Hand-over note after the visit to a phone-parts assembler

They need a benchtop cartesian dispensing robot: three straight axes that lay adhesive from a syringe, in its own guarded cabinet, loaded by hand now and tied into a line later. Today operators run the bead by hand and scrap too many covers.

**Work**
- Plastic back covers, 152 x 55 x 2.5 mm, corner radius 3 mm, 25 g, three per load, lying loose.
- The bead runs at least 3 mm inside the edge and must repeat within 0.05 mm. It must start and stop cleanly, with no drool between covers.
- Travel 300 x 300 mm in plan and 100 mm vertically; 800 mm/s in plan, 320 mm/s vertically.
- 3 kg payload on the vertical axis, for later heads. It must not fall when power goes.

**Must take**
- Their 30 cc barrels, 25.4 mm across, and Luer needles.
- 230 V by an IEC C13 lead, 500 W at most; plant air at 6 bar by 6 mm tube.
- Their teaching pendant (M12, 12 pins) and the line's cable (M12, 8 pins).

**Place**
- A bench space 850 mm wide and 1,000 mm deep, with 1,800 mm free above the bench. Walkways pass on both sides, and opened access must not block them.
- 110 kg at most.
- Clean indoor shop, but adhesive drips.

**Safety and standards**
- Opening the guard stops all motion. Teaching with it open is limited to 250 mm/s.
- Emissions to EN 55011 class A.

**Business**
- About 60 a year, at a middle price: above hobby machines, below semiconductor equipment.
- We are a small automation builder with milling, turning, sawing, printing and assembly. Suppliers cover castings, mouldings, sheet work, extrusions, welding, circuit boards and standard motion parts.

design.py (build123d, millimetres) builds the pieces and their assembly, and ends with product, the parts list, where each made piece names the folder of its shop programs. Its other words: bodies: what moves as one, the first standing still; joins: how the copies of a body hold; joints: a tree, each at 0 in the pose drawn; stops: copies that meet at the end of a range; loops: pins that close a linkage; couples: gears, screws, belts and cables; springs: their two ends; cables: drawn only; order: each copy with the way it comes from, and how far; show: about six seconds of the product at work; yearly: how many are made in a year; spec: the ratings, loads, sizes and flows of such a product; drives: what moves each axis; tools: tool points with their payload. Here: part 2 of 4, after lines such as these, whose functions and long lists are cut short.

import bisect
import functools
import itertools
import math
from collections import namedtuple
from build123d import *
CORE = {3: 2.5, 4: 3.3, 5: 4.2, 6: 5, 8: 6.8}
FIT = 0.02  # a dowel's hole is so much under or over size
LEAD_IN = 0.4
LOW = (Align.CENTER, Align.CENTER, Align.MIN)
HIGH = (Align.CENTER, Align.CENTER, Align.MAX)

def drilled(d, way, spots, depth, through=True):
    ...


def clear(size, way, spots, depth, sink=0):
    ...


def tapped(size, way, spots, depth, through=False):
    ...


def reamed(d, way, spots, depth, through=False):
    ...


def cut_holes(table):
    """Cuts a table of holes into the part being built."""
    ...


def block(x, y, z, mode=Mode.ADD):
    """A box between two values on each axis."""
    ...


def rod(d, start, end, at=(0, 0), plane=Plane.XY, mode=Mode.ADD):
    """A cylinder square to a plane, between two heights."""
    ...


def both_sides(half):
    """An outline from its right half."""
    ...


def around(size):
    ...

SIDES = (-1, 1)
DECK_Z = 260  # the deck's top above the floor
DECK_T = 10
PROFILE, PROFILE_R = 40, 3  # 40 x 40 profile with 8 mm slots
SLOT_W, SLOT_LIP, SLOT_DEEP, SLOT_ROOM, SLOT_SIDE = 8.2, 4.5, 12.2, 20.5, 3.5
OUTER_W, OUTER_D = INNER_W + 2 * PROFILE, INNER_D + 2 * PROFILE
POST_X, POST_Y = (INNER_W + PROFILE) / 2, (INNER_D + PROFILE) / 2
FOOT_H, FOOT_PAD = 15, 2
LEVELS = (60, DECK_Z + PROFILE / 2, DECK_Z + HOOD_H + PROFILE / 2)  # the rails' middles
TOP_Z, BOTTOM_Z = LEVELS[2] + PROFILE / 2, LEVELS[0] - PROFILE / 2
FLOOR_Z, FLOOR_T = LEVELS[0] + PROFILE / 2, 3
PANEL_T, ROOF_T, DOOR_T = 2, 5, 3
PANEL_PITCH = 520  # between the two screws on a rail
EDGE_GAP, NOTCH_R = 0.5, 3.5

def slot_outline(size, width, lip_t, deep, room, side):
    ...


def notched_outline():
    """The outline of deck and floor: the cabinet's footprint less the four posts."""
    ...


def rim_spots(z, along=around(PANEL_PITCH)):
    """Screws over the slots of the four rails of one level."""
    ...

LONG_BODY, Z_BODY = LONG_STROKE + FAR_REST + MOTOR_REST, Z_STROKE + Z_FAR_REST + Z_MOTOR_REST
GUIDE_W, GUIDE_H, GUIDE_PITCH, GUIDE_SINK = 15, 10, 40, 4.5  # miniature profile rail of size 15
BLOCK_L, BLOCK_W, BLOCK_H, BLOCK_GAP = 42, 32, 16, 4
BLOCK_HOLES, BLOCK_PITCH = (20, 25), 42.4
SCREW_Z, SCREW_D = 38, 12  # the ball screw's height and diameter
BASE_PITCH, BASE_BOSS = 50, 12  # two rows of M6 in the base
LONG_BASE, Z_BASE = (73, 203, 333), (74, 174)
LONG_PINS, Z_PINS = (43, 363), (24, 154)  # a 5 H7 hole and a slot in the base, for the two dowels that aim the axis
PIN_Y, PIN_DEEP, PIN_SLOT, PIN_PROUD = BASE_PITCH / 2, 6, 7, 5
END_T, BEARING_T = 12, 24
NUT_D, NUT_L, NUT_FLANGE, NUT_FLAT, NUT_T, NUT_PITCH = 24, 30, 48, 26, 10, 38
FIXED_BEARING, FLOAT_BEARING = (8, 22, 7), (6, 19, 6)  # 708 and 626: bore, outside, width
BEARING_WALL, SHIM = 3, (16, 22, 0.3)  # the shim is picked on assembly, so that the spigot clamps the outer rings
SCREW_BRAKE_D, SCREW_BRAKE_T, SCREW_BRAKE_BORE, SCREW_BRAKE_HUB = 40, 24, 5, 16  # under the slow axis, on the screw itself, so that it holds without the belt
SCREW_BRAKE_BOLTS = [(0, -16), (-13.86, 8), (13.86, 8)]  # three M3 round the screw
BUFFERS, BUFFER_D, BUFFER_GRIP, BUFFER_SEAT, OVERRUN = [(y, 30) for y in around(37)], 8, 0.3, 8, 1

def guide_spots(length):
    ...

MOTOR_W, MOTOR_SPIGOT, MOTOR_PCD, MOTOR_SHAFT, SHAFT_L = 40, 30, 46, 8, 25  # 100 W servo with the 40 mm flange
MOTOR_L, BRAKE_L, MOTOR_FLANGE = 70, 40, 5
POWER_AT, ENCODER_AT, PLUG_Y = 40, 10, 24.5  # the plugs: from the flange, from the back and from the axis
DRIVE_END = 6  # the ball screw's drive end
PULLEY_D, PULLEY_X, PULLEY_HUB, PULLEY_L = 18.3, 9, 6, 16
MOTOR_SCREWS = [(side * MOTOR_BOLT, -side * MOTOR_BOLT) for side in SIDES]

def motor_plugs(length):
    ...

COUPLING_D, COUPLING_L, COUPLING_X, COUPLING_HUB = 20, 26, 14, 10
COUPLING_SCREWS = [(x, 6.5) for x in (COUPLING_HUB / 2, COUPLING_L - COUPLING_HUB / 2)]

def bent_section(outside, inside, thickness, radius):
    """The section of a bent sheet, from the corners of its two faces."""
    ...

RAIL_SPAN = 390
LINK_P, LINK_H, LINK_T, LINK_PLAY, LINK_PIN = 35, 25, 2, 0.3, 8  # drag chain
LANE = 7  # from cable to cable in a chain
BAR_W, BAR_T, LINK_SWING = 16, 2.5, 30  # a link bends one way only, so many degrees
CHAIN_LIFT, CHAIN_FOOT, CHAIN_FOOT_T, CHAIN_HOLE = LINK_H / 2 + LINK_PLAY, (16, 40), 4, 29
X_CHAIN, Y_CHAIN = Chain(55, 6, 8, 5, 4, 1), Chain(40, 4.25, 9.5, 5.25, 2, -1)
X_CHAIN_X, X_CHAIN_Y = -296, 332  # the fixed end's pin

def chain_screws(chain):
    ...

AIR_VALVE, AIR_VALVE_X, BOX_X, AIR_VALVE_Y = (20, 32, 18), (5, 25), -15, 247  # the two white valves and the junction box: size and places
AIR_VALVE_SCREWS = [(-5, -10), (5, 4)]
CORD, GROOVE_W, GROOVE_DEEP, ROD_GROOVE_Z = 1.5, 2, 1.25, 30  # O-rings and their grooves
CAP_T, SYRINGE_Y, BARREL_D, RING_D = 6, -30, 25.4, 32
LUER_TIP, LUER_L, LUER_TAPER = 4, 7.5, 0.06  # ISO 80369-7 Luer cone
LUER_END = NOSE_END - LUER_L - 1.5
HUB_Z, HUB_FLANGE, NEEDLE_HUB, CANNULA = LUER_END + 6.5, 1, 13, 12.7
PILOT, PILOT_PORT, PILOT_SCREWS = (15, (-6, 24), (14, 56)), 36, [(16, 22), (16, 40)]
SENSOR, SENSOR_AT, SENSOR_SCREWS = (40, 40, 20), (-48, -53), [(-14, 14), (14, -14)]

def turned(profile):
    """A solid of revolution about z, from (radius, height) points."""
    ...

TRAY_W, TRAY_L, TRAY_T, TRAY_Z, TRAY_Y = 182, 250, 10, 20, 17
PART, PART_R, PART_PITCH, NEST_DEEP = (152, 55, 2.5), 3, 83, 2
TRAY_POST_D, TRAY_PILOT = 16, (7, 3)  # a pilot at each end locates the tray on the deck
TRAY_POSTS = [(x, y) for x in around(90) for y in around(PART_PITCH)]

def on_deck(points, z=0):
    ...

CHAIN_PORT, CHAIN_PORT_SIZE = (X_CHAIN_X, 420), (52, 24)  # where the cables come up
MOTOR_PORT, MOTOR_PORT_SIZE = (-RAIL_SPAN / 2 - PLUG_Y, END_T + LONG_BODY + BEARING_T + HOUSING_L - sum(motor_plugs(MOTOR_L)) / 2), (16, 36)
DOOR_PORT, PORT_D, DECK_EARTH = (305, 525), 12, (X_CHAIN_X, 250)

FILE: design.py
# Two dowels aim the driven rail. The guide swings about its front one, and is set parallel with a dial gauge before it is bolted down
RAIL_PINS = [*[(-RAIL_SPAN / 2, y) for y in LONG_PINS], (RAIL_SPAN / 2, LONG_PINS[0])]
DECK_SLOTS = [((273, 229), (28, 8)), ((-318, -56), (8, 28))]
DECK_HOLES = {"frame": clear(5, "+Z", rim_spots(0, (-PANEL_PITCH / 2, 0, PANEL_PITCH / 2)), DECK_T),
              "axes": clear(6, "+Z", on_deck([(x + u, END_T + y) for x in around(RAIL_SPAN) for y in LONG_BASE for u in around(BASE_PITCH)]), DECK_T),
              "pins": reamed(5 - FIT, "+Z", on_deck([(x - PIN_Y, END_T + y) for x, y in RAIL_PINS]), DECK_T, True),
              "tray": reamed(TRAY_PILOT[0], "+Z", on_deck([(x, TRAY_Y + y) for x, y in TRAY_POSTS]), DECK_T, True),
              "chain": tapped(4, "+Z", on_deck([(X_CHAIN_X + x, X_CHAIN_Y + CHAIN_HOLE) for x in chain_screws(X_CHAIN)]), DECK_T, True),
              "spare": tapped(5, "+Z", on_deck([(312, 18 + 110 * k) for k in range(4)] + [(x, -30) for x in around(520)]), DECK_T, True),
              "fixture": tapped(8, "+Z", on_deck([(136, -82), (300, 405)]), DECK_T, True),
              "earth": tapped(4, "+Z", on_deck([DECK_EARTH]), DECK_T, True),
              "door cable": drilled(PORT_D, "+Z", on_deck([DOOR_PORT]), DECK_T)}


def deck_ports():
    with BuildSketch() as ports:
        for spot, size in ((CHAIN_PORT, CHAIN_PORT_SIZE), (MOTOR_PORT, MOTOR_PORT_SIZE), *DECK_SLOTS):
            with Locations(on_deck([spot])[0]):
                RectangleRounded(*size, NOTCH_R)
    return ports.sketch


def make_deck():
    with BuildPart() as deck:
        extrude(notched_outline(), amount=-DECK_T)
        extrude(deck_ports(), amount=-DECK_T, mode=Mode.SUBTRACT)
        cut_holes(DECK_HOLES)
    return deck.part


# The control bay. Its gear hangs on an upright plate and faces the hatch in the left side: x toward the front, y up, z out of the plate
MOUNT_AT, MOUNT_L, MOUNT_UP, MOUNT_DOWN, MOUNT_T, MOUNT_R = (-120, -5), 580, 77, 86, 3, 3
MOUNT_FOOT, MOUNT_SCREWS = 32, [(x, 22) for x in (-250, 0, 250)]  # along the plate and behind its face
DRIVE, DRIVE_SCREWS = (40, 120, 130), [(0, y) for y in around(136)]
DRIVES_AT = [(x, 0) for x in (-60, -5, 50)]  # X, Y, Z
SUPPLY_AT, SUPPLY_SCREWS = (-245, -12), [(x, y) for x in around(74) for y in around(62)]
DIN_AT, DIN_L, DIN_H, DIN_SCREWS = (185, 0), 200, 7.5, [(x, 0) for x in around(180)]
BOARD, BOARD_AT, BOARD_SCREWS, STANDOFF_H = (150, 100, 1.6), (-145, 0), [(x, y) for x in (-70, 0, 70) for y in around(90)], 10
EARTH_AT, MOUNT_EARTH, CLINCH_D = (-320, -150), (150, -64), 5.4
FILTER_AT, FILTER_SCREWS = (160, 330), [(43 * side, 21.5 * side) for side in SIDES]  # the mains filter lies on the bare floor by the inlet


def shifted(at, points, z):
    return [(at[0] + x, at[1] + y, z) for x, y in points]


def upright(points):
    """The holes of a unit that stands on its end."""
    return [(-y, x) for x, y in points]


FLOOR_HOLES = {"frame": clear(5, "+Z", rim_spots(FLOOR_T), FLOOR_T),
               "nuts": drilled(CLINCH_D, "-Z", [*shifted(MOUNT_AT, [(back, -x) for x, back in MOUNT_SCREWS], 0), (*EARTH_AT, 0), *shifted(FILTER_AT, FILTER_SCREWS, 0)], FLOOR_T)}
MOUNT_HOLES = {"foot": clear(4, "+Y", [(x, MOUNT_T - MOUNT_DOWN, -back) for x, back in MOUNT_SCREWS], MOUNT_T),
               "supply": clear(3, "-Z", shifted(SUPPLY_AT, upright(SUPPLY_SCREWS), -MOUNT_T), MOUNT_T),
               "nuts": drilled(CLINCH_D, "-Z", [*[p for at in DRIVES_AT for p in shifted(at, DRIVE_SCREWS, -MOUNT_T)], *shifted(DIN_AT, DIN_SCREWS, -MOUNT_T), (*MOUNT_EARTH, -MOUNT_T)], MOUNT_T),
               "board": tapped(3, "+Z", shifted(BOARD_AT, upright(BOARD_SCREWS), 0), MOUNT_T, True)}
VENT, VENT_PITCH, VENTS_AT = (60, 5), 12, (-225, 122)


def make_floor():
    with BuildPart() as floor:
        extrude(notched_outline(), amount=FLOOR_T)
        cut_holes(FLOOR_HOLES)
    return floor.part


def make_mounting_plate():
    t = MOUNT_T
    section = bent_section([(MOUNT_UP, 0), (-MOUNT_DOWN, 0), (-MOUNT_DOWN, -MOUNT_FOOT)], [(MOUNT_UP, -t), (t - MOUNT_DOWN, -t), (t - MOUNT_DOWN, -MOUNT_FOOT)], t, MOUNT_R)
    with BuildPart() as plate:
        extrude(Plane.YZ * section, amount=MOUNT_L / 2, both=True)
        cut_holes(MOUNT_HOLES)
    return plate.part


# Upright panels: x along the panel as seen from outside, y the height above the floor, z outward.
CLIP_W, CLIP_LEG, CLIP_T, CLIP_R, CLIP_HOLE = 26, 30, 2, 2, 20
FAN_AT, FAN_PITCH, FAN_SLOTS = (60, 165), 71.5, (36, 58, 70, 74, 70, 58, 36)
INLET_AT, INLET_CUT, INLET_SCREWS = (-260, 165), (27.5, 47.5), [(x, 0) for x in around(40)]  # IEC C14
REGULATOR_AT, REGULATOR_SCREWS, AIR_PORT = (220, 165), [(x, 24) for x in around(30)], (280, 165)
STOP_AT, BUTTONS_AT, BUTTON_Y = (-270, 190), (-190, -140), 190
KEY_AT, KEY_NOTCH = (-20, BUTTON_Y), (3.2, 12.95)  # teach or run; the notch of IEC 60947-5-1
HATCH, HATCH_Y, HATCH_LAP, HATCH_EAR = (600, 150), (FLOOR_Z + FLOOR_T + DECK_Z - DECK_T) / 2, 15, 9  # in both sides
HATCH_SCREWS = [(x, HATCH_Y + y) for x in (-HATCH[0] / 2, 0, HATCH[0] / 2) for y in around(HATCH[1])]
SIDE_EARTH, COVER_EARTH = (335, 120), (290, 125)
SOCKET_AT, SOCKET_D, PANEL_EARTH = (-80, BUTTON_Y), 16.2, (-40, 120)  # M12 sockets of IEC 61076-2-101: the pendant in front, the line behind
EARTH_HOLE = clear(4, "+Z", [(*PANEL_EARTH, PANEL_T)], PANEL_T)
SOCKET_HOLE = drilled(SOCKET_D, "+Z", [(*SOCKET_AT, PANEL_T)], PANEL_T)
FRONT_SCREWS = [(x, y) for x in around(2 * POST_X) for y in (110, 220)]
FAN_SCREWS = [(x, y) for x in around(FAN_PITCH) for y in around(FAN_PITCH)]
WALL_SCREWS = [(x, z, PANEL_T) for x in around(PANEL_PITCH) for z in LEVELS]
SIDE_PANEL_HOLES = {"frame": clear(5, "+Z", WALL_SCREWS, PANEL_T), "clip": clear(4, "+Z", [(0, DECK_Z + PROFILE + CLIP_HOLE, PANEL_T)], PANEL_T),
                    "nuts": drilled(CLINCH_D, "-Z", [(*p, 0) for p in HATCH_SCREWS], PANEL_T), "earth": clear(4, "+Z", [(*SIDE_EARTH, PANEL_T)], PANEL_T)}
BAY_COVER_HOLES = {"screws": clear(4, "+Z", [(*p, PANEL_T) for p in HATCH_SCREWS], PANEL_T), "earth": clear(4, "+Z", [(*COVER_EARTH, PANEL_T)], PANEL_T)}
REAR_PANEL_HOLES = {"frame": clear(5, "+Z", WALL_SCREWS, PANEL_T), "fan": clear(4, "+Z", shifted(FAN_AT, FAN_SCREWS, PANEL_T), PANEL_T),
                    "inlet": clear(3, "+Z", shifted(INLET_AT, INLET_SCREWS, PANEL_T), PANEL_T),
                    "regulator": clear(4, "+Z", shifted(REGULATOR_AT, REGULATOR_SCREWS, PANEL_T), PANEL_T), "air": drilled(PORT_D, "+Z", [(*AIR_PORT, PANEL_T)], PANEL_T),
                    "socket": SOCKET_HOLE, "earth": EARTH_HOLE}
FRONT_PANEL_HOLES = {"frame": clear(5, "+Z", [(*p, PANEL_T) for p in FRONT_SCREWS], PANEL_T), "stop and key": drilled(22.3, "+Z", [(*STOP_AT, PANEL_T), (*KEY_AT, PANEL_T)], PANEL_T),
                     "buttons": drilled(19.2, "+Z", [(x, BUTTON_Y, PANEL_T) for x in BUTTONS_AT], PANEL_T), "socket": SOCKET_HOLE, "earth": EARTH_HOLE}
CLIP_HOLES = {"rail": clear(5, "+Z", [(0, PROFILE / 2, CLIP_T)], CLIP_T), "panel": clear(4, "-Y", [(0, 0, CLIP_HOLE)], CLIP_T)}


def panel_outline(width, top):
    with BuildSketch() as outline:
        with Locations((0, (BOTTOM_Z + top) / 2)):
            RectangleRounded(width - 2 * EDGE_GAP, top - BOTTOM_Z, 2)
    return outline.sketch


def make_side_panel():
    with BuildPart() as panel:
        with BuildSketch():
            add(panel_outline(OUTER_D, TOP_Z))
            with Locations((0, HATCH_Y)):
                Rectangle(*HATCH, mode=Mode.SUBTRACT)
            with Locations(*HATCH_SCREWS):
                Circle(HATCH_EAR)
        extrude(amount=PANEL_T)
        cut_holes(SIDE_PANEL_HOLES)
    return panel.part


def make_bay_cover():
    with BuildPart() as cover:
        with BuildSketch():
            with Locations((0, HATCH_Y)):
                RectangleRounded(*[size + 2 * HATCH_LAP for size in HATCH], 5)
        extrude(amount=PANEL_T)
        cut_holes(BAY_COVER_HOLES)
    return cover.part


def make_rear_panel():
    with BuildPart() as panel:
        with BuildSketch():
            add(panel_outline(OUTER_W, TOP_Z))
            with Locations(INLET_AT):
                Rectangle(*INLET_CUT, mode=Mode.SUBTRACT)
            for k, length in enumerate(FAN_SLOTS):  # the fan's guard
                with Locations((FAN_AT[0], FAN_AT[1] + (k - len(FAN_SLOTS) // 2) * 10)):
                    SlotOverall(length, 7, mode=Mode.SUBTRACT)
        extrude(amount=PANEL_T)
        cut_holes(REAR_PANEL_HOLES)
    return panel.part


def make_front_panel():
    with BuildPart() as panel:
        with BuildSketch():
            add(panel_outline(OUTER_W, DECK_Z))
            with Locations(VENTS_AT), GridLocations(VENT[0] + VENT_PITCH, VENT_PITCH, 3, 5):
                SlotOverall(*VENT, mode=Mode.SUBTRACT)
            with Locations(KEY_AT):
                Rectangle(*KEY_NOTCH, align=(Align.CENTER, Align.MIN), mode=Mode.SUBTRACT)
        extrude(amount=PANEL_T)
        cut_holes(FRONT_PANEL_HOLES)
    return panel.part


def make_panel_clip():
    section = bent_section([(0, CLIP_LEG), (0, 0), (CLIP_LEG, 0)], [(CLIP_T, CLIP_LEG), (CLIP_T, CLIP_T), (CLIP_LEG, CLIP_T)], CLIP_T, CLIP_R)
    with BuildPart() as clip:
        extrude(Plane.YZ * section, amount=CLIP_W / 2, both=True)
        cut_holes(CLIP_HOLES)
    return clip.part


# Roof and door. The door lies folded back on the roof, and its y runs from the hinge's axis to its free edge
HINGE_X, HINGE_W, HINGE_T, HINGE_RISE, HINGE_KNUCKLE = around(584), 60, 4, 12, 16
HINGE_SCREWS, LEAF_SCREWS, LEAF_W, LEAF_RIB, HINGE_PIN = around(44), (95, 135), 29.6, (12, 8), 8
HINGE_OUT = DOOR_T + HINGE_T / 2  # the axis stands so far before the posts
DOOR_FROM, DOOR_TO = 17, 620
BAR, BAR_R, BAR_SLOT = 20, 1.5, (5.2, 1.8, 6.3, 11, 1.6)  # the door's frame: 20 x 20 profile with 5 mm slots, its stiles in line with the hinges
BARS_Y, BAR_L = (71, 585), HINGE_X[1] - HINGE_X[0] - BAR
STILE_L, STILE_Y = BARS_Y[1] - BARS_Y[0] + BAR, sum(BARS_Y) / 2
PANE_SCREWS = [(x, y) for x in HINGE_X for y in (330, 540)] + [(x, y) for x in around(380) for y in BARS_Y]
MAGNET_Y, SWITCH_X, CATCH_X = 607.5, 290, around(460)  # the switch and the two catches are at the free edge
KNOB_H, MAGNET_SCREWS = HINGE_RISE + HINGE_T / 2, around(24)
ROOF_HOLES = {"frame": clear(5, "+Z", [*rim_spots(ROOF_T)[:4], *rim_spots(ROOF_T)[6:], (0, -POST_Y, ROOF_T)], ROOF_T),
              "hinges": clear(5, "+Z", [(at + x, -POST_Y, ROOF_T) for at in HINGE_X for x in HINGE_SCREWS], ROOF_T)}
DOOR_HOLES = {"hinges": clear(5, "+Z", [(x, y, DOOR_T) for x in HINGE_X for y in LEAF_SCREWS], DOOR_T),
              "frame": clear(5, "+Z", [(*p, DOOR_T) for p in PANE_SCREWS], DOOR_T), "knob": clear(5, "+Z", [(0, BARS_Y[1], DOOR_T)], DOOR_T),
              "magnet": clear(4, "+Z", [(SWITCH_X + x, MAGNET_Y, DOOR_T) for x in MAGNET_SCREWS], DOOR_T),
              "strikes": clear(4, "+Z", [(at + x, MAGNET_Y, DOOR_T) for at in CATCH_X for x in MAGNET_SCREWS], DOOR_T)}
STILE_HOLES = {"bars": clear(5, "+X", [(BAR / 2, 0, y - STILE_Y) for y in BARS_Y], BAR), "hinge": clear(5, "-Y", [(0, -BAR / 2, y - STILE_Y) for y in LEAF_SCREWS], BAR)}
BAR_HOLES = {"start": tapped(5, "-Z", [(0, 0, -BAR_L / 2)], 18), "end": tapped(5, "+Z", [(0, 0, BAR_L / 2)], 18), "knobs": clear(5, "+X", [(BAR / 2, 0, 0)], BAR)}


def bar_section():
    with BuildSketch() as section:
        RectangleRounded(BAR, BAR, BAR_R)
        with PolarLocations(0, 4):
            Polygon(*slot_outline(BAR, *BAR_SLOT), align=None, mode=Mode.SUBTRACT)
        Circle(CORE[5] / 2, mode=Mode.SUBTRACT)
    return section.sketch


def make_door_stile():
    with BuildPart() as stile:
        extrude(bar_section(), amount=STILE_L / 2, both=True)
        cut_holes(STILE_HOLES)
    return stile.part


def make_door_bar():
    with BuildPart() as bar:
        extrude(bar_section(), amount=BAR_L / 2, both=True)
        cut_holes(BAR_HOLES)
    return bar.part


def roof_outline():
    with BuildSketch() as outline:
        RectangleRounded(OUTER_W - 2 * EDGE_GAP, OUTER_D - 2 * EDGE_GAP, PROFILE_R)
    return outline.sketch


def make_roof():
    with BuildPart() as roof:
        extrude(roof_outline(), amount=ROOF_T)
        cut_holes(ROOF_HOLES)
    return roof.part


def door_outline():
    with BuildSketch() as outline:
        with Locations((0, (DOOR_FROM + DOOR_TO) / 2)):
            RectangleRounded(OUTER_W - PROFILE / 2, DOOR_TO - DOOR_FROM, 8)
    return outline.sketch


def make_door():
    with BuildPart() as door:
        extrude(door_outline(), amount=DOOR_T)
        cut_holes(DOOR_HOLES)
    return door.part


BOARD_HOLES = {"screws": drilled(3.2, "+Z", [(*p, BOARD[2]) for p in BOARD_SCREWS], BOARD[2])}
BOARD_PLUGS = {"X drive": (-50, 42), "Y drive": (-20, 42), "Z drive": (20, 42), "power": (57, 41), "head": (-53, -42), "brake": (-32, -42),
               "line": (-15, -42), "panel": (11, -42), "fan": (22, -42), "pendant": (38, -42), "safety": (56, -42)}


def make_controller_board():
    with BuildPart() as board:
        Box(*BOARD, align=LOW)
        cut_holes(BOARD_HOLES)
    return board.part


# ---------------------------------------------------------------- bought: screws and small parts
SOCKET_HEAD = {3: (5.5, 2.5), 4: (7, 3), 5: (8.5, 4), 6: (10, 5)}  # ISO 4762: head, key
BUTTON_HEAD = {3: (5.7, 1.65, 2), 4: (7.6, 2.2, 2.5), 5: (9.5, 2.75, 3), 8: (14, 4.4, 5)}  # ISO 7380: head, height, key
HEX_NUT = {3: (5.5, 2.4), 4: (7, 3.2), 5: (8, 4.7)}  # ISO 4032: flats, height
WASHER = {4: (4.3, 9, 0.8), 5: (5.3, 10, 1)}  # ISO 7089: bore, outside, thickness


def hexagon(flats, start, end, plane=Plane.XY, mode=Mode.ADD):
    with BuildSketch() as outline:
        RegularPolygon(flats / 2, 6, major_radius=False)
    extrude(plane.offset(start) * outline.sketch, amount=end - start, dir=plane.z_dir, mode=mode)


@functools.cache
def make_socket_screw(size, length):
    head, key = SOCKET_HEAD[size]
    with BuildPart() as screw:
        rod(size, -length, 0)
        rod(head, 0, size)
        hexagon(key, 0.45 * size, size, mode=Mode.SUBTRACT)
    return screw.part


@functools.cache
def make_button_screw(size, length):
    head, height, key = BUTTON_HEAD[size]
    with BuildPart() as screw:
        rod(size, -length, 0)
        Cone(head / 2, 0.3 * head, height, align=LOW)
        hexagon(key, 0.4 * height, height, mode=Mode.SUBTRACT)
    return screw.part


@functools.cache
def make_flat_screw(size, length):
    with BuildPart() as screw:
        rod(size, -length, 0)
        Cone(size / 2, 1.12 * size, 0.62 * size, align=HIGH)
        hexagon(2 * size / 3, -0.44 * size, 0, mode=Mode.SUBTRACT)
    return screw.part


@functools.cache
def make_set_screw(size, length):
    with BuildPart() as screw:
        rod(size, -length, 0)
        hexagon(size / 2, -size / 2, 0, mode=Mode.SUBTRACT)
    return screw.part


def make_threaded_rod(size, length):
    with BuildPart() as stud:
        rod(size, -length, 0)
    return stud.part


@functools.cache
def make_nut(size):
    with BuildPart() as nut:
        hexagon(HEX_NUT[size][0], 0, HEX_NUT[size][1])
        Hole(size / 2)
    return nut.part


@functools.cache
def make_nyloc_nut(size):
    flats, height = HEX_NUT[size]
    with BuildPart() as nut:
        hexagon(flats, 0, height)
        rod(flats - 0.6, height, size + 1)
        Hole(size / 2)
    return nut.part


@functools.cache
def make_clinch_nut(size):
    with BuildPart() as nut:
        rod(7.9, 0, 2)
        rod(CLINCH_D, -0.9, 0)
        Hole(size / 2)
    return nut.part


def flat_ring(bore, outside, thickness):
    with BuildPart() as washer:
        rod(outside, 0, thickness)
        Hole(bore / 2)
    return washer.part


def make_washer(size):
    return flat_ring(*WASHER[size])


def make_shim():  # DIN 988
    return flat_ring(*SHIM)


@functools.cache
def make_dowel(d, length):
    with BuildPart() as pin:
        rod(d, 0, length)
        chamfer(pin.edges().filter_by(GeomType.CIRCLE), d / 10)
    return pin.part


@functools.cache
def make_o_ring(bore):
    with BuildPart() as ring:
        Torus((bore + CORD) / 2, CORD / 2)
    return ring.part


@functools.cache
def make_bearing_ring(sizes, outer):
    bore, outside, width = sizes
    race = bore + 0.32 * (outside - bore)
    with BuildPart() as ring:
        rod(outside if outer else race, 0, width)
        rod(race + 0.4 if outer else bore, 0, width, mode=Mode.SUBTRACT)
        if outer:
            chamfer(ring.edges().filter_by(GeomType.CIRCLE).sort_by(SortBy.RADIUS)[-2:], 0.3)
    return ring.part


def make_e_clip():  # DIN 6799 for a groove of 5
    with BuildPart() as clip:
        with BuildSketch():
            Circle(5.5)
            Circle(2.5, mode=Mode.SUBTRACT)
            Polygon((0, 0), (1.4, -2.05), (5.5, -1.5), (5.5, 1.5), (1.4, 2.05), align=None, mode=Mode.SUBTRACT)
        extrude(amount=0.7)
    return clip.part


def make_standoff():
    with BuildPart() as standoff:
        hexagon(5.5, 0, STANDOFF_H)
        rod(3, -6, 0)
        rod(3, STANDOFF_H - 6, STANDOFF_H, mode=Mode.SUBTRACT)
    return standoff.part


# ---------------------------------------------------------------- bought: guides and drives
def guide_section(play=0):
    side, waist = GUIDE_W / 2 + play, GUIDE_W / 2 - 1.2 + play
    with BuildSketch() as section:
        Polygon(*both_sides([(side, -play), (side, 4.5), (waist, 5.8), (waist, 6.8), (side, 8), (side, GUIDE_H - 0.5 + play), (side - 0.5, GUIDE_H + play)]), align=None)
    return section.sketch


def guide_holes(length):
    return {"screws": clear(3, "+Z", [(x, 0, GUIDE_H) for x in guide_spots(length)], GUIDE_H, GUIDE_SINK)}


@functools.cache
def make_guide_rail(length):
    with BuildPart() as rail:
        extrude(Plane.YZ.offset(0.5) * guide_section(), amount=length - 1, dir=(1, 0, 0))
        cut_holes(guide_holes(length))
    return rail.part


GUIDE_BLOCK_HOLES = {"screws": tapped(3, "+Z", [(x, y, BLOCK_H) for x in around(BLOCK_HOLES[0]) for y in around(BLOCK_HOLES[1])], 4.5, True)}


def make_guide_block():
    with BuildPart() as carriage:
        block(around(27), around(BLOCK_W), (BLOCK_GAP, BLOCK_H))
        block(around(BLOCK_L), around(BLOCK_W - 1), (BLOCK_GAP, BLOCK_H - 0.6))  # end caps and wipers
        extrude(Plane.YZ * guide_section(0.1), amount=BLOCK_L, both=True, mode=Mode.SUBTRACT)
        cut_holes(GUIDE_BLOCK_HOLES)
    return carriage.part


FLOAT_X, CLIP_X, SHAFT_FLAT = -0.5, -7.3, 0.5  # the floating bearing's inner face and its clip


@functools.cache
def make_ball_screw(length):
    shoulder, end = length + BEARING_WALL, length + BEARING_T
    with BuildPart() as screw:
        rod(SCREW_D, 0.5, shoulder, plane=Plane.YZ)  # the ball thread, at its major diameter
        rod(9.5, FLOAT_X, 0.5, plane=Plane.YZ)
        rod(FLOAT_BEARING[0], CLIP_X + 0.75, FLOAT_X, plane=Plane.YZ)
        rod(5, CLIP_X, CLIP_X + 0.75, plane=Plane.YZ)
        rod(FLOAT_BEARING[0], CLIP_X - 1.7, CLIP_X, plane=Plane.YZ)
        if length == Z_BODY:  # the brake's seat
            rod(SCREW_BRAKE_BORE, 1 - END_T - SCREW_BRAKE_T, CLIP_X - 1.7, plane=Plane.YZ)
        rod(FIXED_BEARING[0], shoulder, end, plane=Plane.YZ)
        rod(DRIVE_END, end, end + SHAFT_L, plane=Plane.YZ)
        ends = screw.edges().filter_by(GeomType.CIRCLE).sort_by(Axis.X)
        chamfer([ends[0], ends[-1]], LEAD_IN)
        block((end + 5, end + SHAFT_L), around(DRIVE_END), (DRIVE_END / 2 - SHAFT_FLAT, DRIVE_END), Mode.SUBTRACT)
    return screw.part


NUT_HOLES = {"screws": clear(4, "+X", [(NUT_T, y, 0) for y in around(NUT_PITCH)], NUT_T, 4.2)}


@functools.cache
def make_ball_nut():
    with BuildPart() as nut:
        rod(NUT_FLANGE, 0, NUT_T, plane=Plane.YZ)
        block((0, NUT_T), around(NUT_FLANGE), around(NUT_FLAT), Mode.INTERSECT)
        rod(NUT_D - 0.02, -NUT_L, 0, plane=Plane.YZ)
        chamfer(nut.edges().sort_by(Axis.X)[0], 0.8)
        rod(SCREW_D + 0.2, -NUT_L, NUT_T, plane=Plane.YZ, mode=Mode.SUBTRACT)
        cut_holes(NUT_HOLES)
    return nut.part


def make_locknut():
    with BuildPart() as nut:
        rod(12, 0, 1)
        hexagon(12, 1, 6)
        Hole(FIXED_BEARING[0] / 2)
    return nut.part


SCREW_BRAKE_HOLES = {"screws": clear(3, "-X", [(-SCREW_BRAKE_T, y, z) for y, z in SCREW_BRAKE_BOLTS], SCREW_BRAKE_T, 5)}


def make_screw_brake():
    with BuildPart() as brake:
        rod(SCREW_BRAKE_D, -SCREW_BRAKE_T, 0, plane=Plane.YZ)
        rod(SCREW_BRAKE_HUB + 0.4, -SCREW_BRAKE_T, 0, plane=Plane.YZ, mode=Mode.SUBTRACT)
        cut_holes(SCREW_BRAKE_HOLES)
    return brake.part


def make_brake_hub():
    with BuildPart() as hub:
        rod(SCREW_BRAKE_HUB, 1 - SCREW_BRAKE_T, -1, plane=Plane.YZ)
        rod(SCREW_BRAKE_BORE, 1 - SCREW_BRAKE_T, -1, plane=Plane.YZ, mode=Mode.SUBTRACT)
    return hub.part


def make_buffer(length):
    with BuildPart() as buffer:
        rod(BUFFER_D, 0, length)
        chamfer(buffer.edges().filter_by(GeomType.CIRCLE), 0.5)
    return buffer.part


MOTOR_HOLES = {"screws": clear(4, "-X", [(-MOTOR_FLANGE, *p) for p in MOTOR_SCREWS], MOTOR_FLANGE)}


@functools.cache
def make_motor(length):
    with BuildPart() as motor:
        with BuildSketch(Plane.YZ):
            RectangleRounded(MOTOR_W, MOTOR_W, 3)
        extrude(amount=-MOTOR_FLANGE)
        with BuildSketch(Plane.YZ.offset(-MOTOR_FLANGE)):
            Rectangle(MOTOR_W, MOTOR_W)
            with GridLocations(MOTOR_W, MOTOR_W, 2, 2):
                RectangleRounded(16, 16, 4, mode=Mode.SUBTRACT)  # room for the screws
        extrude(amount=MOTOR_FLANGE + 20 - length)
        rod(MOTOR_W - 1, -length, 20 - length, plane=Plane.YZ)  # the encoder's cap
        rod(MOTOR_SPIGOT - 0.02, 0, 2.5, plane=Plane.YZ)
        for x in motor_plugs(length):
            block((x - 6, x + 6), (17, PLUG_Y + 4), around(16))
        rod(MOTOR_SHAFT + 0.1, 18 - length, 2.5, plane=Plane.YZ, mode=Mode.SUBTRACT)
        rod(18.2, 21.9 - length, -9.9, plane=Plane.YZ, mode=Mode.SUBTRACT)
        cut_holes(MOTOR_HOLES)
    return motor.part


@functools.cache
def make_rotor(length):
    with BuildPart() as rotor:
        rod(MOTOR_SHAFT, 18.5 - length, SHAFT_L, plane=Plane.YZ)
        chamfer(rotor.edges().sort_by(Axis.X)[-1], LEAD_IN)
        rod(18, 22 - length, -10, plane=Plane.YZ)
        block((5, SHAFT_L), around(MOTOR_SHAFT), (MOTOR_SHAFT / 2 - SHAFT_FLAT, MOTOR_SHAFT), Mode.SUBTRACT)
    return rotor.part


def make_coupling():
    hub = COUPLING_HUB
    with BuildPart() as coupling:
        rod(COUPLING_D - 3, 0, COUPLING_L, plane=Plane.YZ)  # the disc pack
        for start, bore, way in ((0, DRIVE_END, 1), (COUPLING_L - hub, MOTOR_SHAFT, -1)):
            rod(COUPLING_D, start, start + hub, plane=Plane.YZ)
            rod(bore, start + hub / 2 - way * hub / 2, COUPLING_L / 2, plane=Plane.YZ, mode=Mode.SUBTRACT)
            block((start, start + hub), (0, COUPLING_D), around(0.8), Mode.SUBTRACT)  # the clamp's slit
        for spot in COUPLING_SCREWS:
            rod(4, 4, COUPLING_D, spot, mode=Mode.SUBTRACT)
    return coupling.part


PULLEY_HUB_D, PULLEY_TEETH = 16, 20


@functools.cache
def make_pulley(bore):
    with BuildPart() as pulley:
        with BuildSketch(Plane.YZ.offset(PULLEY_HUB)):
            Circle(PULLEY_D / 2)
            with PolarLocations(PULLEY_D / 2 - 0.3, PULLEY_TEETH):
                Circle(0.85, mode=Mode.SUBTRACT)
        extrude(amount=PULLEY_L - PULLEY_HUB)
        rod(PULLEY_HUB_D, 0, PULLEY_HUB, plane=Plane.YZ)
        for x in (PULLEY_HUB, PULLEY_L - 1):
            rod(22, x, x + 1, plane=Plane.YZ)
        rod(bore + 0.02, 0, PULLEY_L, plane=Plane.YZ, mode=Mode.SUBTRACT)
        rod(3, 0, PULLEY_HUB_D, (PULLEY_HUB / 2, 0), mode=Mode.SUBTRACT)
    return pulley.part


def make_belt(fold):
    with BuildPart() as belt:
        with BuildSketch(Plane.YZ):
            with Locations((fold / 2, 0)):
                SlotCenterToCenter(fold, PULLEY_D + 2.6)
                SlotCenterToCenter(fold, PULLEY_D + 0.04, mode=Mode.SUBTRACT)
        extrude(amount=3, both=True)
    return belt.part


# ---------------------------------------------------------------- bought: drag chains; x along the link, which bends toward z
LINK_NECK = LINK_H / 2 + 1  # where the plates of both layers join


def chain_plates(width, pin_x, toward, outer):
    """A pair of side plates with their round ends at pin_x: outer ones have the holes, inner ones the pins."""
    face = width / 2 - (0 if outer else LINK_T + LINK_PLAY)
    for side in SIDES:
        rod(LINK_H, side * (face - LINK_T), side * face, (pin_x, 0), Plane.XZ)
        block((pin_x, pin_x + toward * LINK_NECK), (side * (LINK_T - face), -side * face), around(LINK_H))
        if outer:
            rod(LINK_PIN + LINK_PLAY, side * (face - LINK_T), side * face, (pin_x, 0), Plane.XZ, Mode.SUBTRACT)
        else:
            rod(LINK_PIN, side * face, side * width / 2, (pin_x, 0), Plane.XZ)


def chain_walls(width, x):
    for side in SIDES:
        block(x, (side * (width / 2 - 2 * LINK_T - LINK_PLAY), side * width / 2), around(LINK_H))

@functools.cache
def make_chain_link(chain):
    with BuildPart() as link:
        chain_plates(chain.width, 0, 1, True)
        chain_plates(chain.width, LINK_P, -1, False)
        chain_walls(chain.width, (LINK_NECK, LINK_P - LINK_NECK))
        for side in SIDES:
            bar = (side * (LINK_H / 2 - BAR_T), side * LINK_H / 2)
            block((LINK_NECK, LINK_P - LINK_NECK), around(chain.width), bar)
            block(((LINK_P - BAR_W) / 2, (LINK_P + BAR_W) / 2), around(chain.width - 4 * (LINK_T + LINK_PLAY)), bar)
    return link.part


def chain_end_holes(chain, way):
    side = min(way, chain.foot)
    return {"screws": clear(4, "-Z" if side > 0 else "+Z", [(way * CHAIN_HOLE, y, side * (CHAIN_LIFT - CHAIN_FOOT_T)) for y in chain_screws(chain)], CHAIN_FOOT_T)}


@functools.cache
def make_chain_end(chain, way):
    """way -1: the fixed end, with pins; 1: the moving end, with holes."""
    side = min(way, chain.foot)
    with BuildPart() as end:
        chain_plates(chain.width, 0, way, way > 0)
        chain_walls(chain.width, (way * LINK_NECK, way * CHAIN_FOOT[1]))
        block([way * x for x in CHAIN_FOOT], around(chain.width), (side * (CHAIN_LIFT - CHAIN_FOOT_T), side * CHAIN_LIFT))
        with Locations((way * (CHAIN_FOOT[1] - 2), 0, side * 3)), GridLocations(1, LANE, 1, chain.width // LANE):  # the comb that grips the cables
            Box(4, 1.4, CHAIN_LIFT + 1)
        cut_holes(chain_end_holes(chain, way))
    return end.part


# ---------------------------------------------------------------- bought: dispensing parts
LUER_IN, BARREL_TOP, BARREL_BORE, EARS, EAR_T = 2, 122, 22.6, (44, 28), 2.5  # 30 cc barrel; heights from the fluid block
AIR_CAP_H, WIPER_Z, BARREL_SEAL_Z = 20, 80, -5


def luer(z):
    return (LUER_TIP + LUER_TAPER * z) / 2


def make_luer_adapter():
    with BuildPart() as adapter:
        hexagon(8, 0, 3)
        rod(6.6, 3, LUER_IN + LUER_L - 0.5)
        rod(5, -4.5, 0)
        add(turned([(0, -4.5), (1.25, -4.5), (1.25, LUER_IN), (luer(0), LUER_IN), (luer(LUER_L), LUER_IN + LUER_L), (0, LUER_IN + LUER_L)]), mode=Mode.SUBTRACT)
    return adapter.part


def make_syringe():
    neck, outside, inside = LUER_IN + LUER_L, BARREL_D / 2, BARREL_BORE / 2
    with BuildPart() as barrel:
        with BuildSketch(Plane.XY.offset(BARREL_TOP)):
            Ellipse(EARS[0] / 2, EARS[1] / 2)
            Circle(inside + 0.5, mode=Mode.SUBTRACT)
        extrude(amount=-EAR_T)
        add(turned([(1.25, LUER_IN), (luer(0), LUER_IN), (luer(LUER_L), neck), (4, neck), (4, 4), (5.2, 4), (5.2, 11), (10, 14), (outside, 19), (outside, BARREL_TOP),
                    (inside, BARREL_TOP), (inside, 19.4), (9, 15.2), (1.25, 11)]))
    return barrel.part


def make_wiper():
    inside = BARREL_BORE / 2 + 0.04  # its lips press on the bore
    return turned([(0, -8), (9, -4), (inside, 0), (inside, 12), (inside - 1, 12), (inside - 1, 0.5), (8.4, -3), (0, -6.8)])


def make_air_cap():
    inside, reach = BARREL_BORE / 2, EARS[0] / 2
    groove = [(inside - 0.2, BARREL_SEAL_Z - GROOVE_W / 2), (inside - GROOVE_DEEP, BARREL_SEAL_Z - GROOVE_W / 2),
              (inside - GROOVE_DEEP, BARREL_SEAL_Z + GROOVE_W / 2), (inside - 0.2, BARREL_SEAL_Z + GROOVE_W / 2)]
    with BuildPart() as cap:
        with BuildSketch():
            Circle(reach + 3)
            Rectangle(2 * reach + 6, 18, mode=Mode.INTERSECT)
        extrude(amount=5)
        extrude(cap.faces().sort_by(Axis.Z)[0], amount=EAR_T + 2.2)
        rod(2 * reach + 0.6, -EAR_T - 0.1, 0, mode=Mode.SUBTRACT)  # the bayonet's hooks grip the ears
        rod(2 * reach - 10, -EAR_T - 2.2, 0, mode=Mode.SUBTRACT)
        add(turned([(0, -9), (inside - 0.8, -9), (inside - 0.2, -8), *groove, (inside - 0.2, 0), (13, 0), (13, 6), (8, 8), (7, AIR_CAP_H), (0, AIR_CAP_H)]))
        rod(4, -9, AIR_CAP_H, mode=Mode.SUBTRACT)
    return cap.part


def make_needle():
    neck, under = HUB_Z - NEEDLE_HUB, HUB_Z - HUB_FLANGE
    return turned([(0.3, neck - CANNULA), (0.45, neck - CANNULA), (0.45, neck), (2, neck), (3, neck + 6), (3.2, under), (3.9, under), (3.9, HUB_Z),
                   (luer(HUB_Z - LUER_END), HUB_Z), (luer(0), LUER_END), (0.3, neck + 4)])


PILOT_HOLES = {"screws": clear(3, "+X", [(PILOT[0], *p) for p in PILOT_SCREWS], PILOT[0])}


def make_pilot_valve():
    with BuildPart() as valve:
        block((0, PILOT[0]), *PILOT[1:])
        chamfer(valve.edges().filter_by(Axis.Z).group_by(Axis.X)[-1], 1.5)
        rod(9, PILOT[2][1], PILOT[2][1] + 10, (PILOT[0] / 2, 0))  # push-in fitting
        rod(4, PILOT_PORT - 2, PILOT[2][1] + 10, (PILOT[0] / 2, 0), mode=Mode.SUBTRACT)
        rod(2.5, 0, PILOT[0] / 2, (0, PILOT_PORT), Plane.YZ, Mode.SUBTRACT)
        cut_holes(PILOT_HOLES)
    return valve.part


SENSOR_HOLES = {"screws": clear(3, "+Z", [(*p, SENSOR[2]) for p in SENSOR_SCREWS], SENSOR[2])}


def make_height_sensor():
    with BuildPart() as sensor:
        Box(*SENSOR, align=LOW)
        chamfer(sensor.edges().filter_by(Axis.Z), 2)
        block(around(26), (-SENSOR[1] / 2, 1 - SENSOR[1] / 2), (4, SENSOR[2] - 4), Mode.SUBTRACT)  # window
        rod(10, -SENSOR[1] / 2 - 10, -SENSOR[1] / 2, (0, SENSOR[2] / 2), Plane.XZ)  # M8 plug
        cut_holes(SENSOR_HOLES)
    return sensor.part


AIR_VALVE_HOLES = {"screws": clear(3, "+Z", [(*p, AIR_VALVE[2]) for p in AIR_VALVE_SCREWS], AIR_VALVE[2])}
AIR_IN, AIR_OUT = (-5, 6), (5, 12)  # fittings on its top; air and current pass from block to block of the stack
BOX_SOCKETS = [(0, 5), (-5, 13), (5, 13)]  # head cable, pilot valve, sensor
BRAKE_OUT = (-4, 8, AIR_VALVE[2] + 3)  # the screw brake's socket, on the box's front


def make_air_valve(*ports):
    with BuildPart() as valve:
        Box(*AIR_VALVE, align=LOW)
        fillet(valve.edges().filter_by(Axis.Y).group_by(Axis.Z)[-1], 2)
        for spot in ports:
            rod(8.5, -AIR_VALVE[1] / 2 - 6, -AIR_VALVE[1] / 2, spot, Plane.XZ)
        cut_holes(AIR_VALVE_HOLES)
    return valve.part


def make_junction_box():
    with BuildPart() as box:
        Box(*AIR_VALVE, align=LOW)
        chamfer(box.edges().filter_by(Axis.Y).group_by(Axis.Z)[-1], 1)
        rod(6, AIR_VALVE[2], BRAKE_OUT[2], BRAKE_OUT[:2])
        for spot in BOX_SOCKETS:
            rod(8, -AIR_VALVE[1] / 2 - 6, -AIR_VALVE[1] / 2, spot, Plane.XZ)
        cut_holes(AIR_VALVE_HOLES)
    return box.part


BUNDLE, TAG = (17, 11), (38, 16)  # the loop of cables and hoses at the carriage, and the label on its tie


def tie_band():
    with BuildSketch() as band:
        RectangleRounded(BUNDLE[0] + 2, BUNDLE[1] + 2, 3.5)
        RectangleRounded(*BUNDLE, 2.5, mode=Mode.SUBTRACT)
    return band.sketch


def make_cable_tie():
    with BuildPart() as tie:
        extrude(Plane.YZ * tie_band(), amount=1.8, both=True)
        block(around(6), around(6), (-BUNDLE[1] / 2 - 4.5, -BUNDLE[1] / 2))  # its head
    return tie.part


def make_marker_tie():
    with BuildPart() as tie:
        extrude(Plane.YZ * tie_band(), amount=1.5, both=True)
        block(around(3), around(1), (-BUNDLE[1] / 2 - 8, -BUNDLE[1] / 2))
        with BuildSketch(Plane.XZ):
            with Locations(Location((0, -BUNDLE[1] / 2 - 5), 50)):
                RectangleRounded(*TAG[::-1], 2, align=(Align.CENTER, Align.MAX))
        extrude(amount=0.5, both=True)
    return tie.part


def make_workpiece():
    with BuildPart() as part:
        with BuildSketch():
            RectangleRounded(*PART[:2], PART_R)
        extrude(amount=PART[2])
    return part.part


# ---------------------------------------------------------------- bought: cabinet fittings and controls
CLAMP_PLATE, CLAMP_TAB = (38, 18, 2.5), (7.9, 3)  # under a frame bolt's head; its tabs reach so far into the rail's slots and stop it turning


def make_clamp_plate():
    with BuildPart() as plate:
        Box(*CLAMP_PLATE, align=LOW)
        Hole(4.2)
        with GridLocations(CLAMP_PLATE[0] - CLAMP_PLATE[2], 1, 2, 1):
            Box(CLAMP_PLATE[2], CLAMP_TAB[0], SLOT_LIP + CLAMP_TAB[1], align=HIGH)
    return plate.part


GUSSET, GUSSET_W, GUSSET_T, GUSSET_HOLE = 40, 28, 5, 26
GUSSET_HOLES = {"along": clear(5, "+Z", [(GUSSET_HOLE, 0, GUSSET_T)], GUSSET_T), "up": clear(5, "+X", [(GUSSET_T, 0, GUSSET_HOLE)], GUSSET_T)}


def make_gusset():
    with BuildPart() as gusset:
        with BuildSketch(Plane.XZ):
            Polygon((0, 0), (GUSSET, 0), (GUSSET, GUSSET_T), (GUSSET_T, GUSSET), (0, GUSSET), align=None)
        extrude(amount=GUSSET_W / 2, both=True)
        block((GUSSET_T, GUSSET), around(GUSSET_W - 6), (GUSSET_T, GUSSET), Mode.SUBTRACT)
        cut_holes(GUSSET_HOLES)
    return gusset.part


HANDLE_X, HANDLE_PITCH, HANDLE_H, HANDLE_W = -185, 132, 45, 24
HANDLE_HOLES = {"screws": clear(5, "+Z", [(x, 0, HANDLE_H) for x in around(HANDLE_PITCH)], HANDLE_H, HANDLE_H - 5)}


def make_handle():
    with BuildPart() as handle:
        with BuildSketch(Plane.XZ):
            RectangleRounded(HANDLE_PITCH + 22, 2 * HANDLE_H, 26)
            RectangleRounded(HANDLE_PITCH - 22, 2 * (HANDLE_H - 13), 16, mode=Mode.SUBTRACT)
            split(bisect_by=Plane.XZ, keep=Keep.BOTTOM)
        extrude(amount=HANDLE_W / 2, both=True)
        fillet([e for e in handle.edges() if abs(e.center().Y) > HANDLE_W / 2 - 0.1 and e.center().Z > 0.1], 4)
        cut_holes(HANDLE_HOLES)
    return handle.part


HINGE_FIXED_HOLES = {"screws": clear(5, "+Z", [(x, HINGE_OUT + PROFILE / 2, HINGE_T - HINGE_RISE) for x in HINGE_SCREWS], HINGE_T)}
HINGE_LEAF_HOLES = {"screws": tapped(5, "+Z", [(0, y, HINGE_T / 2) for y in LEAF_SCREWS], LEAF_RIB[1], True)}


def make_hinge_base():
    with BuildPart() as base:
        block(around(HINGE_W), (HINGE_OUT - 1, HINGE_OUT + PROFILE - 6), (-HINGE_RISE, HINGE_T - HINGE_RISE))
        for side in SIDES:
            rod(HINGE_KNUCKLE, side * 15, side * HINGE_W / 2, plane=Plane.YZ)
            block((side * 15, side * HINGE_W / 2), (2.5, HINGE_OUT + 1), (-HINGE_RISE, -2.5))
        rod(HINGE_PIN, -HINGE_W / 2, HINGE_W / 2, plane=Plane.YZ)
        cut_holes(HINGE_FIXED_HOLES)
    return base.part


def make_hinge_leaf():
    with BuildPart() as leaf:
        rod(HINGE_KNUCKLE, *around(LEAF_W), plane=Plane.YZ)
        block(around(LEAF_W), (0, LEAF_SCREWS[1] + 10), around(HINGE_T))
        block(around(LEAF_RIB[0]), (0, LEAF_SCREWS[1] + 10), (HINGE_T / 2 - LEAF_RIB[1], HINGE_T / 2))
        rod(HINGE_PIN + 0.1, -HINGE_W / 2, HINGE_W / 2, plane=Plane.YZ, mode=Mode.SUBTRACT)
        cut_holes(HINGE_LEAF_HOLES)
    return leaf.part


def make_knob():
    with BuildPart() as knob:
        add(turned([(0, 0), (7, 0), (7, 5), (14, 8), (14, KNOB_H - 1.5), (12, KNOB_H), (0, KNOB_H)]))
        rod(5, 0, 10, mode=Mode.SUBTRACT)
    return knob.part


SWITCH, MAGNET_T = (40, 16, 16), 9  # 3 mm apart when the door is shut
SWITCH_HOLES = {"screws": clear(5, "+Z", [(x, 0, SWITCH[2]) for x in around(26)], SWITCH[2], SWITCH[2] - 5)}
MAGNET_HOLES = {"screws": tapped(4, "-Z", [(x, 0, 0) for x in MAGNET_SCREWS], MAGNET_T, True)}


def make_door_switch():
    with BuildPart() as switch:
        Box(*SWITCH, align=LOW)
        cut_holes(SWITCH_HOLES)
    return switch.part


def make_door_magnet():
    with BuildPart() as magnet:
        Box(*SWITCH[:2], MAGNET_T, align=LOW)
        cut_holes(MAGNET_HOLES)
    return magnet.part


STRIKE, POLES = (40, 14, 3), (16, 1)  # the poles meet the strike plate when the door is shut
STRIKE_HOLES = {"screws": tapped(4, "-Z", [(x, 0, 0) for x in MAGNET_SCREWS], STRIKE[2], True)}


def make_catch():
    face = STRIKE[2] - PROFILE / 2
    with BuildPart() as catch:
        block(around(SWITCH[0]), (face + POLES[1], SWITCH[1] / 2), (0, SWITCH[2]))
        for z in (4, 11):
            block(around(POLES[0]), (face, face + POLES[1]), (z, z + 2))
        cut_holes(SWITCH_HOLES)
    return catch.part


def make_strike_plate():
    with BuildPart() as strike:
        Box(*STRIKE, align=LOW)
        cut_holes(STRIKE_HOLES)
    return strike.part


DRIVE_FOOT = 3
DRIVE_HOLES = {"screws": clear(4, "+Z", [(*p, DRIVE_FOOT) for p in DRIVE_SCREWS], DRIVE_FOOT)}
DRIVE_PLUGS = {"encoder": 48, "motor": 24, "mains": 0, "torque off": -24, "control": -48}  # along its front
PLUG_H = 8


def make_servo_drive():
    with BuildPart() as drive:
        Box(DRIVE[0], DRIVE[1], DRIVE[2] - 30, align=LOW)
        Box(DRIVE[0], DRIVE[1] + 32, DRIVE_FOOT, align=LOW)
        with Locations((DRIVE[0] / 2, 0, 12)), GridLocations(1, 10, 1, 11):  # fins
            Box(16, 6, DRIVE[2], align=LOW, mode=Mode.SUBTRACT)
        for y in DRIVE_PLUGS.values():
            block((-10, 4), (y - 9, y + 9), (DRIVE[2] - 30, DRIVE[2] - 30 + PLUG_H))
        cut_holes(DRIVE_HOLES)
    return drive.part


DIN_HOLES = {"screws": clear(4, "+Z", [(*p, 1) for p in DIN_SCREWS], 1)}
DIN_UNITS = {"Breaker": (-58, 36, 85, 70), "Mains block": (-26, 24, 70, 45), "Earth block": (11, 46, 70, 45), "Safety relay": (58, 45, 99, 100)}  # place, width, length, height


def make_din_rail():  # EN 60715 TH35
    with BuildPart() as rail:
        with BuildSketch(Plane.YZ):
            Polygon(*both_sides([(13.5, 0), (13.5, DIN_H - 1), (17.5, DIN_H - 1), (17.5, DIN_H), (12.5, DIN_H), (12.5, 1)]), align=None)
        extrude(amount=DIN_L / 2, both=True)
        cut_holes(DIN_HOLES)
    return rail.part


def make_din_unit(name):
    _, width, length, height = DIN_UNITS[name]
    with BuildPart() as unit:
        block(around(width), around(length), (DIN_H - 4, height - 20))
        block(around(width), around(45), (height - 20, height))
        block(around(width), around(35.1), (DIN_H - 1.05, DIN_H), Mode.SUBTRACT)
        block(around(width), around(34), (0, DIN_H), Mode.SUBTRACT)  # its catches stay under the rail's edges
    return unit.part


FILTER, FILTER_FOOT = (98, 52, 35), 1
FILTER_BLOCK, FILTER_PITCH = (18, 30, 24), 9.5  # a covered terminal block at each end
FILTER_HOLES = {"screws": clear(4, "+Z", [(*p, FILTER_FOOT) for p in FILTER_SCREWS], FILTER_FOOT)}


def make_mains_filter():
    with BuildPart() as unit:
        Box(*FILTER[:2], FILTER_FOOT, align=LOW)
        Box(FILTER[0] - 2 * FILTER_BLOCK[0], *FILTER[1:], align=LOW)
        cut_holes(FILTER_HOLES)
    return unit.part


def make_filter_terminals():
    with BuildPart() as terminals:
        Box(*FILTER_BLOCK, align=LOW)
    return terminals.part


LUG_T, TOOTHED_T = 0.8, 0.5


def make_earth_lug():
    with BuildPart() as lug:
        rod(9, 0, LUG_T)
        block((0, 9), around(4), (0, LUG_T))
        rod(4.4, 8, 17, (0, 2.2), Plane.YZ)
        rod(4.3, 0, LUG_T, mode=Mode.SUBTRACT)
    return lug.part


def make_toothed_washer():  # DIN 6798 A
    with BuildPart() as washer:
        with BuildSketch():
            Circle(4)
            Circle(2.15, mode=Mode.SUBTRACT)
            with PolarLocations(4, 10):
                Rectangle(1.6, 0.6, mode=Mode.SUBTRACT)
        extrude(amount=TOOTHED_T)
    return washer.part


REGULATOR_HOLES = {"screws": tapped(4, "-Z", [(*p, 0) for p in REGULATOR_SCREWS], 8, True)}
REGULATOR_OUT = 24


def make_regulator():
    with BuildPart() as regulator:
        block(around(40), (-16, 30), (0, 44))
        rod(28, -62, -30, (0, REGULATOR_OUT), Plane.XZ)  # knob
        rod(32, 16, 76, (0, REGULATOR_OUT), Plane.XZ)  # filter bowl
        rod(12, -30, 30, (0, REGULATOR_OUT), Plane.YZ)  # push-in fittings
        rod(28, 44, 54, (0, 6))  # gauge
        cut_holes(REGULATOR_HOLES)
    return regulator.part


def make_grommet(wall, lip):
    rim = PORT_D / 2 + lip
    return turned([(4, -1.5), (rim, -1.5), (rim, 0), (PORT_D / 2, 0), (PORT_D / 2, wall), (rim, wall), (rim, wall + 1.5), (4, wall + 1.5)])


LINER_T, LINER_LIP = 1.2, 2.5


def make_port_liner(size):
    with BuildPart() as liner:
        with BuildSketch(Plane.XY, Plane.XY.offset(-DECK_T - LINER_T)):
            RectangleRounded(*[s + 2 * LINER_LIP for s in size], NOTCH_R + LINER_LIP)
        extrude(amount=LINER_T)
        with BuildSketch():
            RectangleRounded(*size, NOTCH_R)
        extrude(amount=-DECK_T)
        with BuildSketch():
            RectangleRounded(*[s - 2 * LINER_T for s in size], NOTCH_R - LINER_T)
        extrude(amount=2 * DECK_T, both=True, mode=Mode.SUBTRACT)
    return liner.part


SlotNut = namedtuple("SlotNut", "length width under edge neck rib end ball out")  # under the lips and between them; a sprung ball keeps it where it is put
SLOT_NUT, DOOR_NUT = SlotNut(22, 13.5, 6.4, 4, 7.8, 1.2, 8, 3.5, 1.3), SlotNut(11.5, 8, 3.7, 2.4, 4.8, 0.8, 4, 2, 0.8)


def make_slot_nut(size):
    half = [(size.width / 2 - size.under + size.edge, -size.under), (size.width / 2, -size.edge), (size.width / 2, 0), (size.neck / 2, 0), (size.neck / 2, size.rib)]
    with BuildPart() as nut:
        with BuildSketch(Plane.YZ.offset(-size.end)):
            Polygon(*both_sides(half), align=None)
        extrude(amount=size.length)
        with Locations((size.length - size.end - size.ball / 2 - 0.6, 0, size.ball / 2 - size.under - size.out)):
            Sphere(size.ball / 2)
        rod(5, -size.under, size.rib, mode=Mode.SUBTRACT)
    return nut.part


def make_foot_stud():
    with BuildPart() as stud:
        rod(8, FOOT_PAD + 3 - FOOT_H, 30)
    return stud.part


def make_foot_base():
    sole = FOOT_PAD - FOOT_H
    with BuildPart() as base:
        add(turned([(0, sole), (15, sole), (15, sole + 3.5), (8, -6), (0, -6)]))
        hexagon(14, -6, 0)
        rod(8, sole + 3, 0, mode=Mode.SUBTRACT)
    return base.part


def make_foot_pad():
    with BuildPart() as pad:
        rod(29, -FOOT_H, FOOT_PAD - FOOT_H)
    return pad.part


STOP_COLLAR, STOP_RISE, STOP_TRAVEL, STOP_NECK, STOP_DEEP = (29.5, 11), 39, 5, 13, 47  # IEC 60947-5-1, 22 mm


def make_stop_body():
    with BuildPart() as body:
        rod(STOP_COLLAR[0], 0, STOP_COLLAR[1])
        rod(22, -STOP_NECK, 0)
        rod(18.3, STOP_COLLAR[1] - STOP_TRAVEL - 1, STOP_COLLAR[1], mode=Mode.SUBTRACT)
    return body.part


def make_stop_head():
    with BuildPart() as head:
        rod(40, STOP_RISE - 19, STOP_RISE)
        fillet(head.edges().sort_by(Axis.Z)[-1], 9.5)
        rod(18, STOP_COLLAR[1] - 0.8, STOP_RISE - 19)
    return head.part


def make_stop_nut():
    with BuildPart() as nut:
        rod(29, -PANEL_T - 6, -PANEL_T)
        with Locations((0, 0, -PANEL_T)), PolarLocations(14.5, 12):
            Cylinder(1.45, 6, align=HIGH, mode=Mode.SUBTRACT)
        rod(22, -PANEL_T - 6, -PANEL_T, mode=Mode.SUBTRACT)
    return nut.part


def make_stop_contacts():
    with BuildPart() as contacts:
        block(around(STOP_COLLAR[0]), around(STOP_COLLAR[0]), (-STOP_NECK - 6, -STOP_NECK))
        for side in SIDES:
            block((side * 0.15, side * 9.85), around(38), (-STOP_DEEP, -STOP_NECK - 6))
    return contacts.part


BUTTON_RISE, BUTTON_TRAVEL, BUTTON_DEEP = 2, 2.5, 37


def make_button_body():
    with BuildPart() as body:
        add(turned([(0, -30), (8.5, -30), (8.5, -16), (9.5, -16), (9.5, 0), (11, 0), (11, BUTTON_RISE - 0.8), (10.2, BUTTON_RISE), (0, BUTTON_RISE)]))
        rod(14.7, -0.6 - BUTTON_TRAVEL, BUTTON_RISE, mode=Mode.SUBTRACT)
        with Locations((0, 0, -BUTTON_DEEP)), GridLocations(4.75, 1, 3, 1):
            Box(0.5, 2.8, 7, align=LOW)
    return body.part


def make_button():
    with BuildPart() as button:
        rod(14.5, -0.5, BUTTON_RISE + 0.3)
    return button.part


def make_button_nut():
    with BuildPart() as nut:
        hexagon(22, -PANEL_T - 3, -PANEL_T)
        rod(19.08, -PANEL_T - 3, -PANEL_T, mode=Mode.SUBTRACT)
    return nut.part


KEY_BEZEL, KEY_FACE, KEY_TALL, KEY_NECK, KEY_DEEP = (30, 9), 19, 42, 16, 45  # IEC 60947-5-1, 22 mm


def make_key_switch_head():
    with BuildPart() as head:
        rod(KEY_BEZEL[0], 0, KEY_BEZEL[1])
        chamfer(head.edges().group_by(Axis.Z)[-1], 1.5)
        rod(22, -KEY_NECK, 0)
        block(around(3), (10.3, 12.7), (-1.6, 0))  # the lug in the panel's notch
        rod(KEY_FACE + 0.3, 2, KEY_BEZEL[1], mode=Mode.SUBTRACT)
        rod(16, -KEY_NECK, -2, mode=Mode.SUBTRACT)
        block(around(3.1), (9.3, 11), (-KEY_NECK, 4 - KEY_NECK), Mode.SUBTRACT)  # keyway for the contact block
    return head.part


def make_key_switch_lock():
    with BuildPart() as lock:
        rod(KEY_FACE, 2, KEY_BEZEL[1] + 1.5)
        block(around(2), around(8), (KEY_BEZEL[1], KEY_TALL - 12))
        with BuildSketch(Plane.YZ):
            with Locations((0, KEY_TALL - 10)):
                RectangleRounded(24, 20, 7)
            with Locations((0, KEY_TALL - 5)):
                Circle(2.5, mode=Mode.SUBTRACT)
        extrude(amount=1, both=True)
    return lock.part


def make_key_switch_nut():
    with BuildPart() as nut:
        rod(28.6, -PANEL_T - 5, -PANEL_T)
        with Locations((0, 0, -PANEL_T)), PolarLocations(14.6, 12):
            Cylinder(1.2, 5, align=HIGH, mode=Mode.SUBTRACT)
        rod(22, -PANEL_T - 5, -PANEL_T, mode=Mode.SUBTRACT)
    return nut.part


def make_key_switch_contacts():
    with BuildPart() as contacts:
        block(around(30), around(34), (-KEY_NECK - 4, 4 - KEY_NECK))
        rod(22.1, -KEY_NECK, 4 - KEY_NECK, mode=Mode.SUBTRACT)
        block(around(3), (9.4, 12), (-KEY_NECK, 4 - KEY_NECK))
        for side in SIDES:
            block((side * 5.1, side * 14.9), around(40), (-KEY_DEEP, -KEY_NECK - 4))
    return contacts.part


SOCKET_FACE, SOCKET_TAIL, SOCKET_CUPS = 4, 15, 4  # M12 A
SOCKET_THREAD, SOCKET_PITCH, SOCKET_FLOOR, SOCKET_INSERT = 12, 1, -5, 8.4
BRIDGING_D, BRIDGING_L, BRIDGING_REACH = 15, 24, 8.5  # the plug that closes the stop contacts of a socket that isn't in use
PENDANT_PINS, LINE_PINS = ((3.15, 9), (1.2, 3)), ((2.75, 7), (0, 1))  # rings of contacts: radius, number


def make_socket(rings):
    with BuildPart() as socket:
        rod(20, 0, SOCKET_FACE)
        rod(16, -SOCKET_TAIL, 0)
        rod(SOCKET_THREAD, SOCKET_FLOOR, SOCKET_FACE, mode=Mode.SUBTRACT)
        rod(SOCKET_INSERT, SOCKET_FLOOR, SOCKET_FACE - 0.5)
        for ring in rings:
            with PolarLocations(*ring):
                rod(1.2, -SOCKET_TAIL - SOCKET_CUPS, -SOCKET_TAIL)
                rod(0.8, SOCKET_FLOOR, SOCKET_FACE, mode=Mode.SUBTRACT)
    return socket.part


def make_bridging_plug(rings):
    with BuildPart() as plug:
        rod(BRIDGING_D, 0, BRIDGING_L)
        chamfer(plug.edges().sort_by(Axis.Z)[-1], 1)
        rod(SOCKET_THREAD, -BRIDGING_REACH, 0)
        rod(SOCKET_INSERT + 0.3, -BRIDGING_REACH, 0, mode=Mode.SUBTRACT)
        for ring in rings:
            with PolarLocations(*ring):
                rod(0.6, -6, 0)
    return plug.part


def make_socket_nut():
    with BuildPart() as nut:
        hexagon(19, -PANEL_T - 3, -PANEL_T)
        Hole(8.04)
    return nut.part


INLET_T, INLET_DEEP, INLET_TAB, PINS_Y, ROCKER_Y = 3, 24, 8, -13.5, 14  # IEC 60320 C14
INLET_PINS = [(-7, PINS_Y - 2), (7, PINS_Y - 2), (0, PINS_Y + 2)]
INLET_TABS = [(-4, ROCKER_Y + 3.5), (4, ROCKER_Y + 3.5), INLET_PINS[2]]  # live and neutral behind fuse and switch, and earth
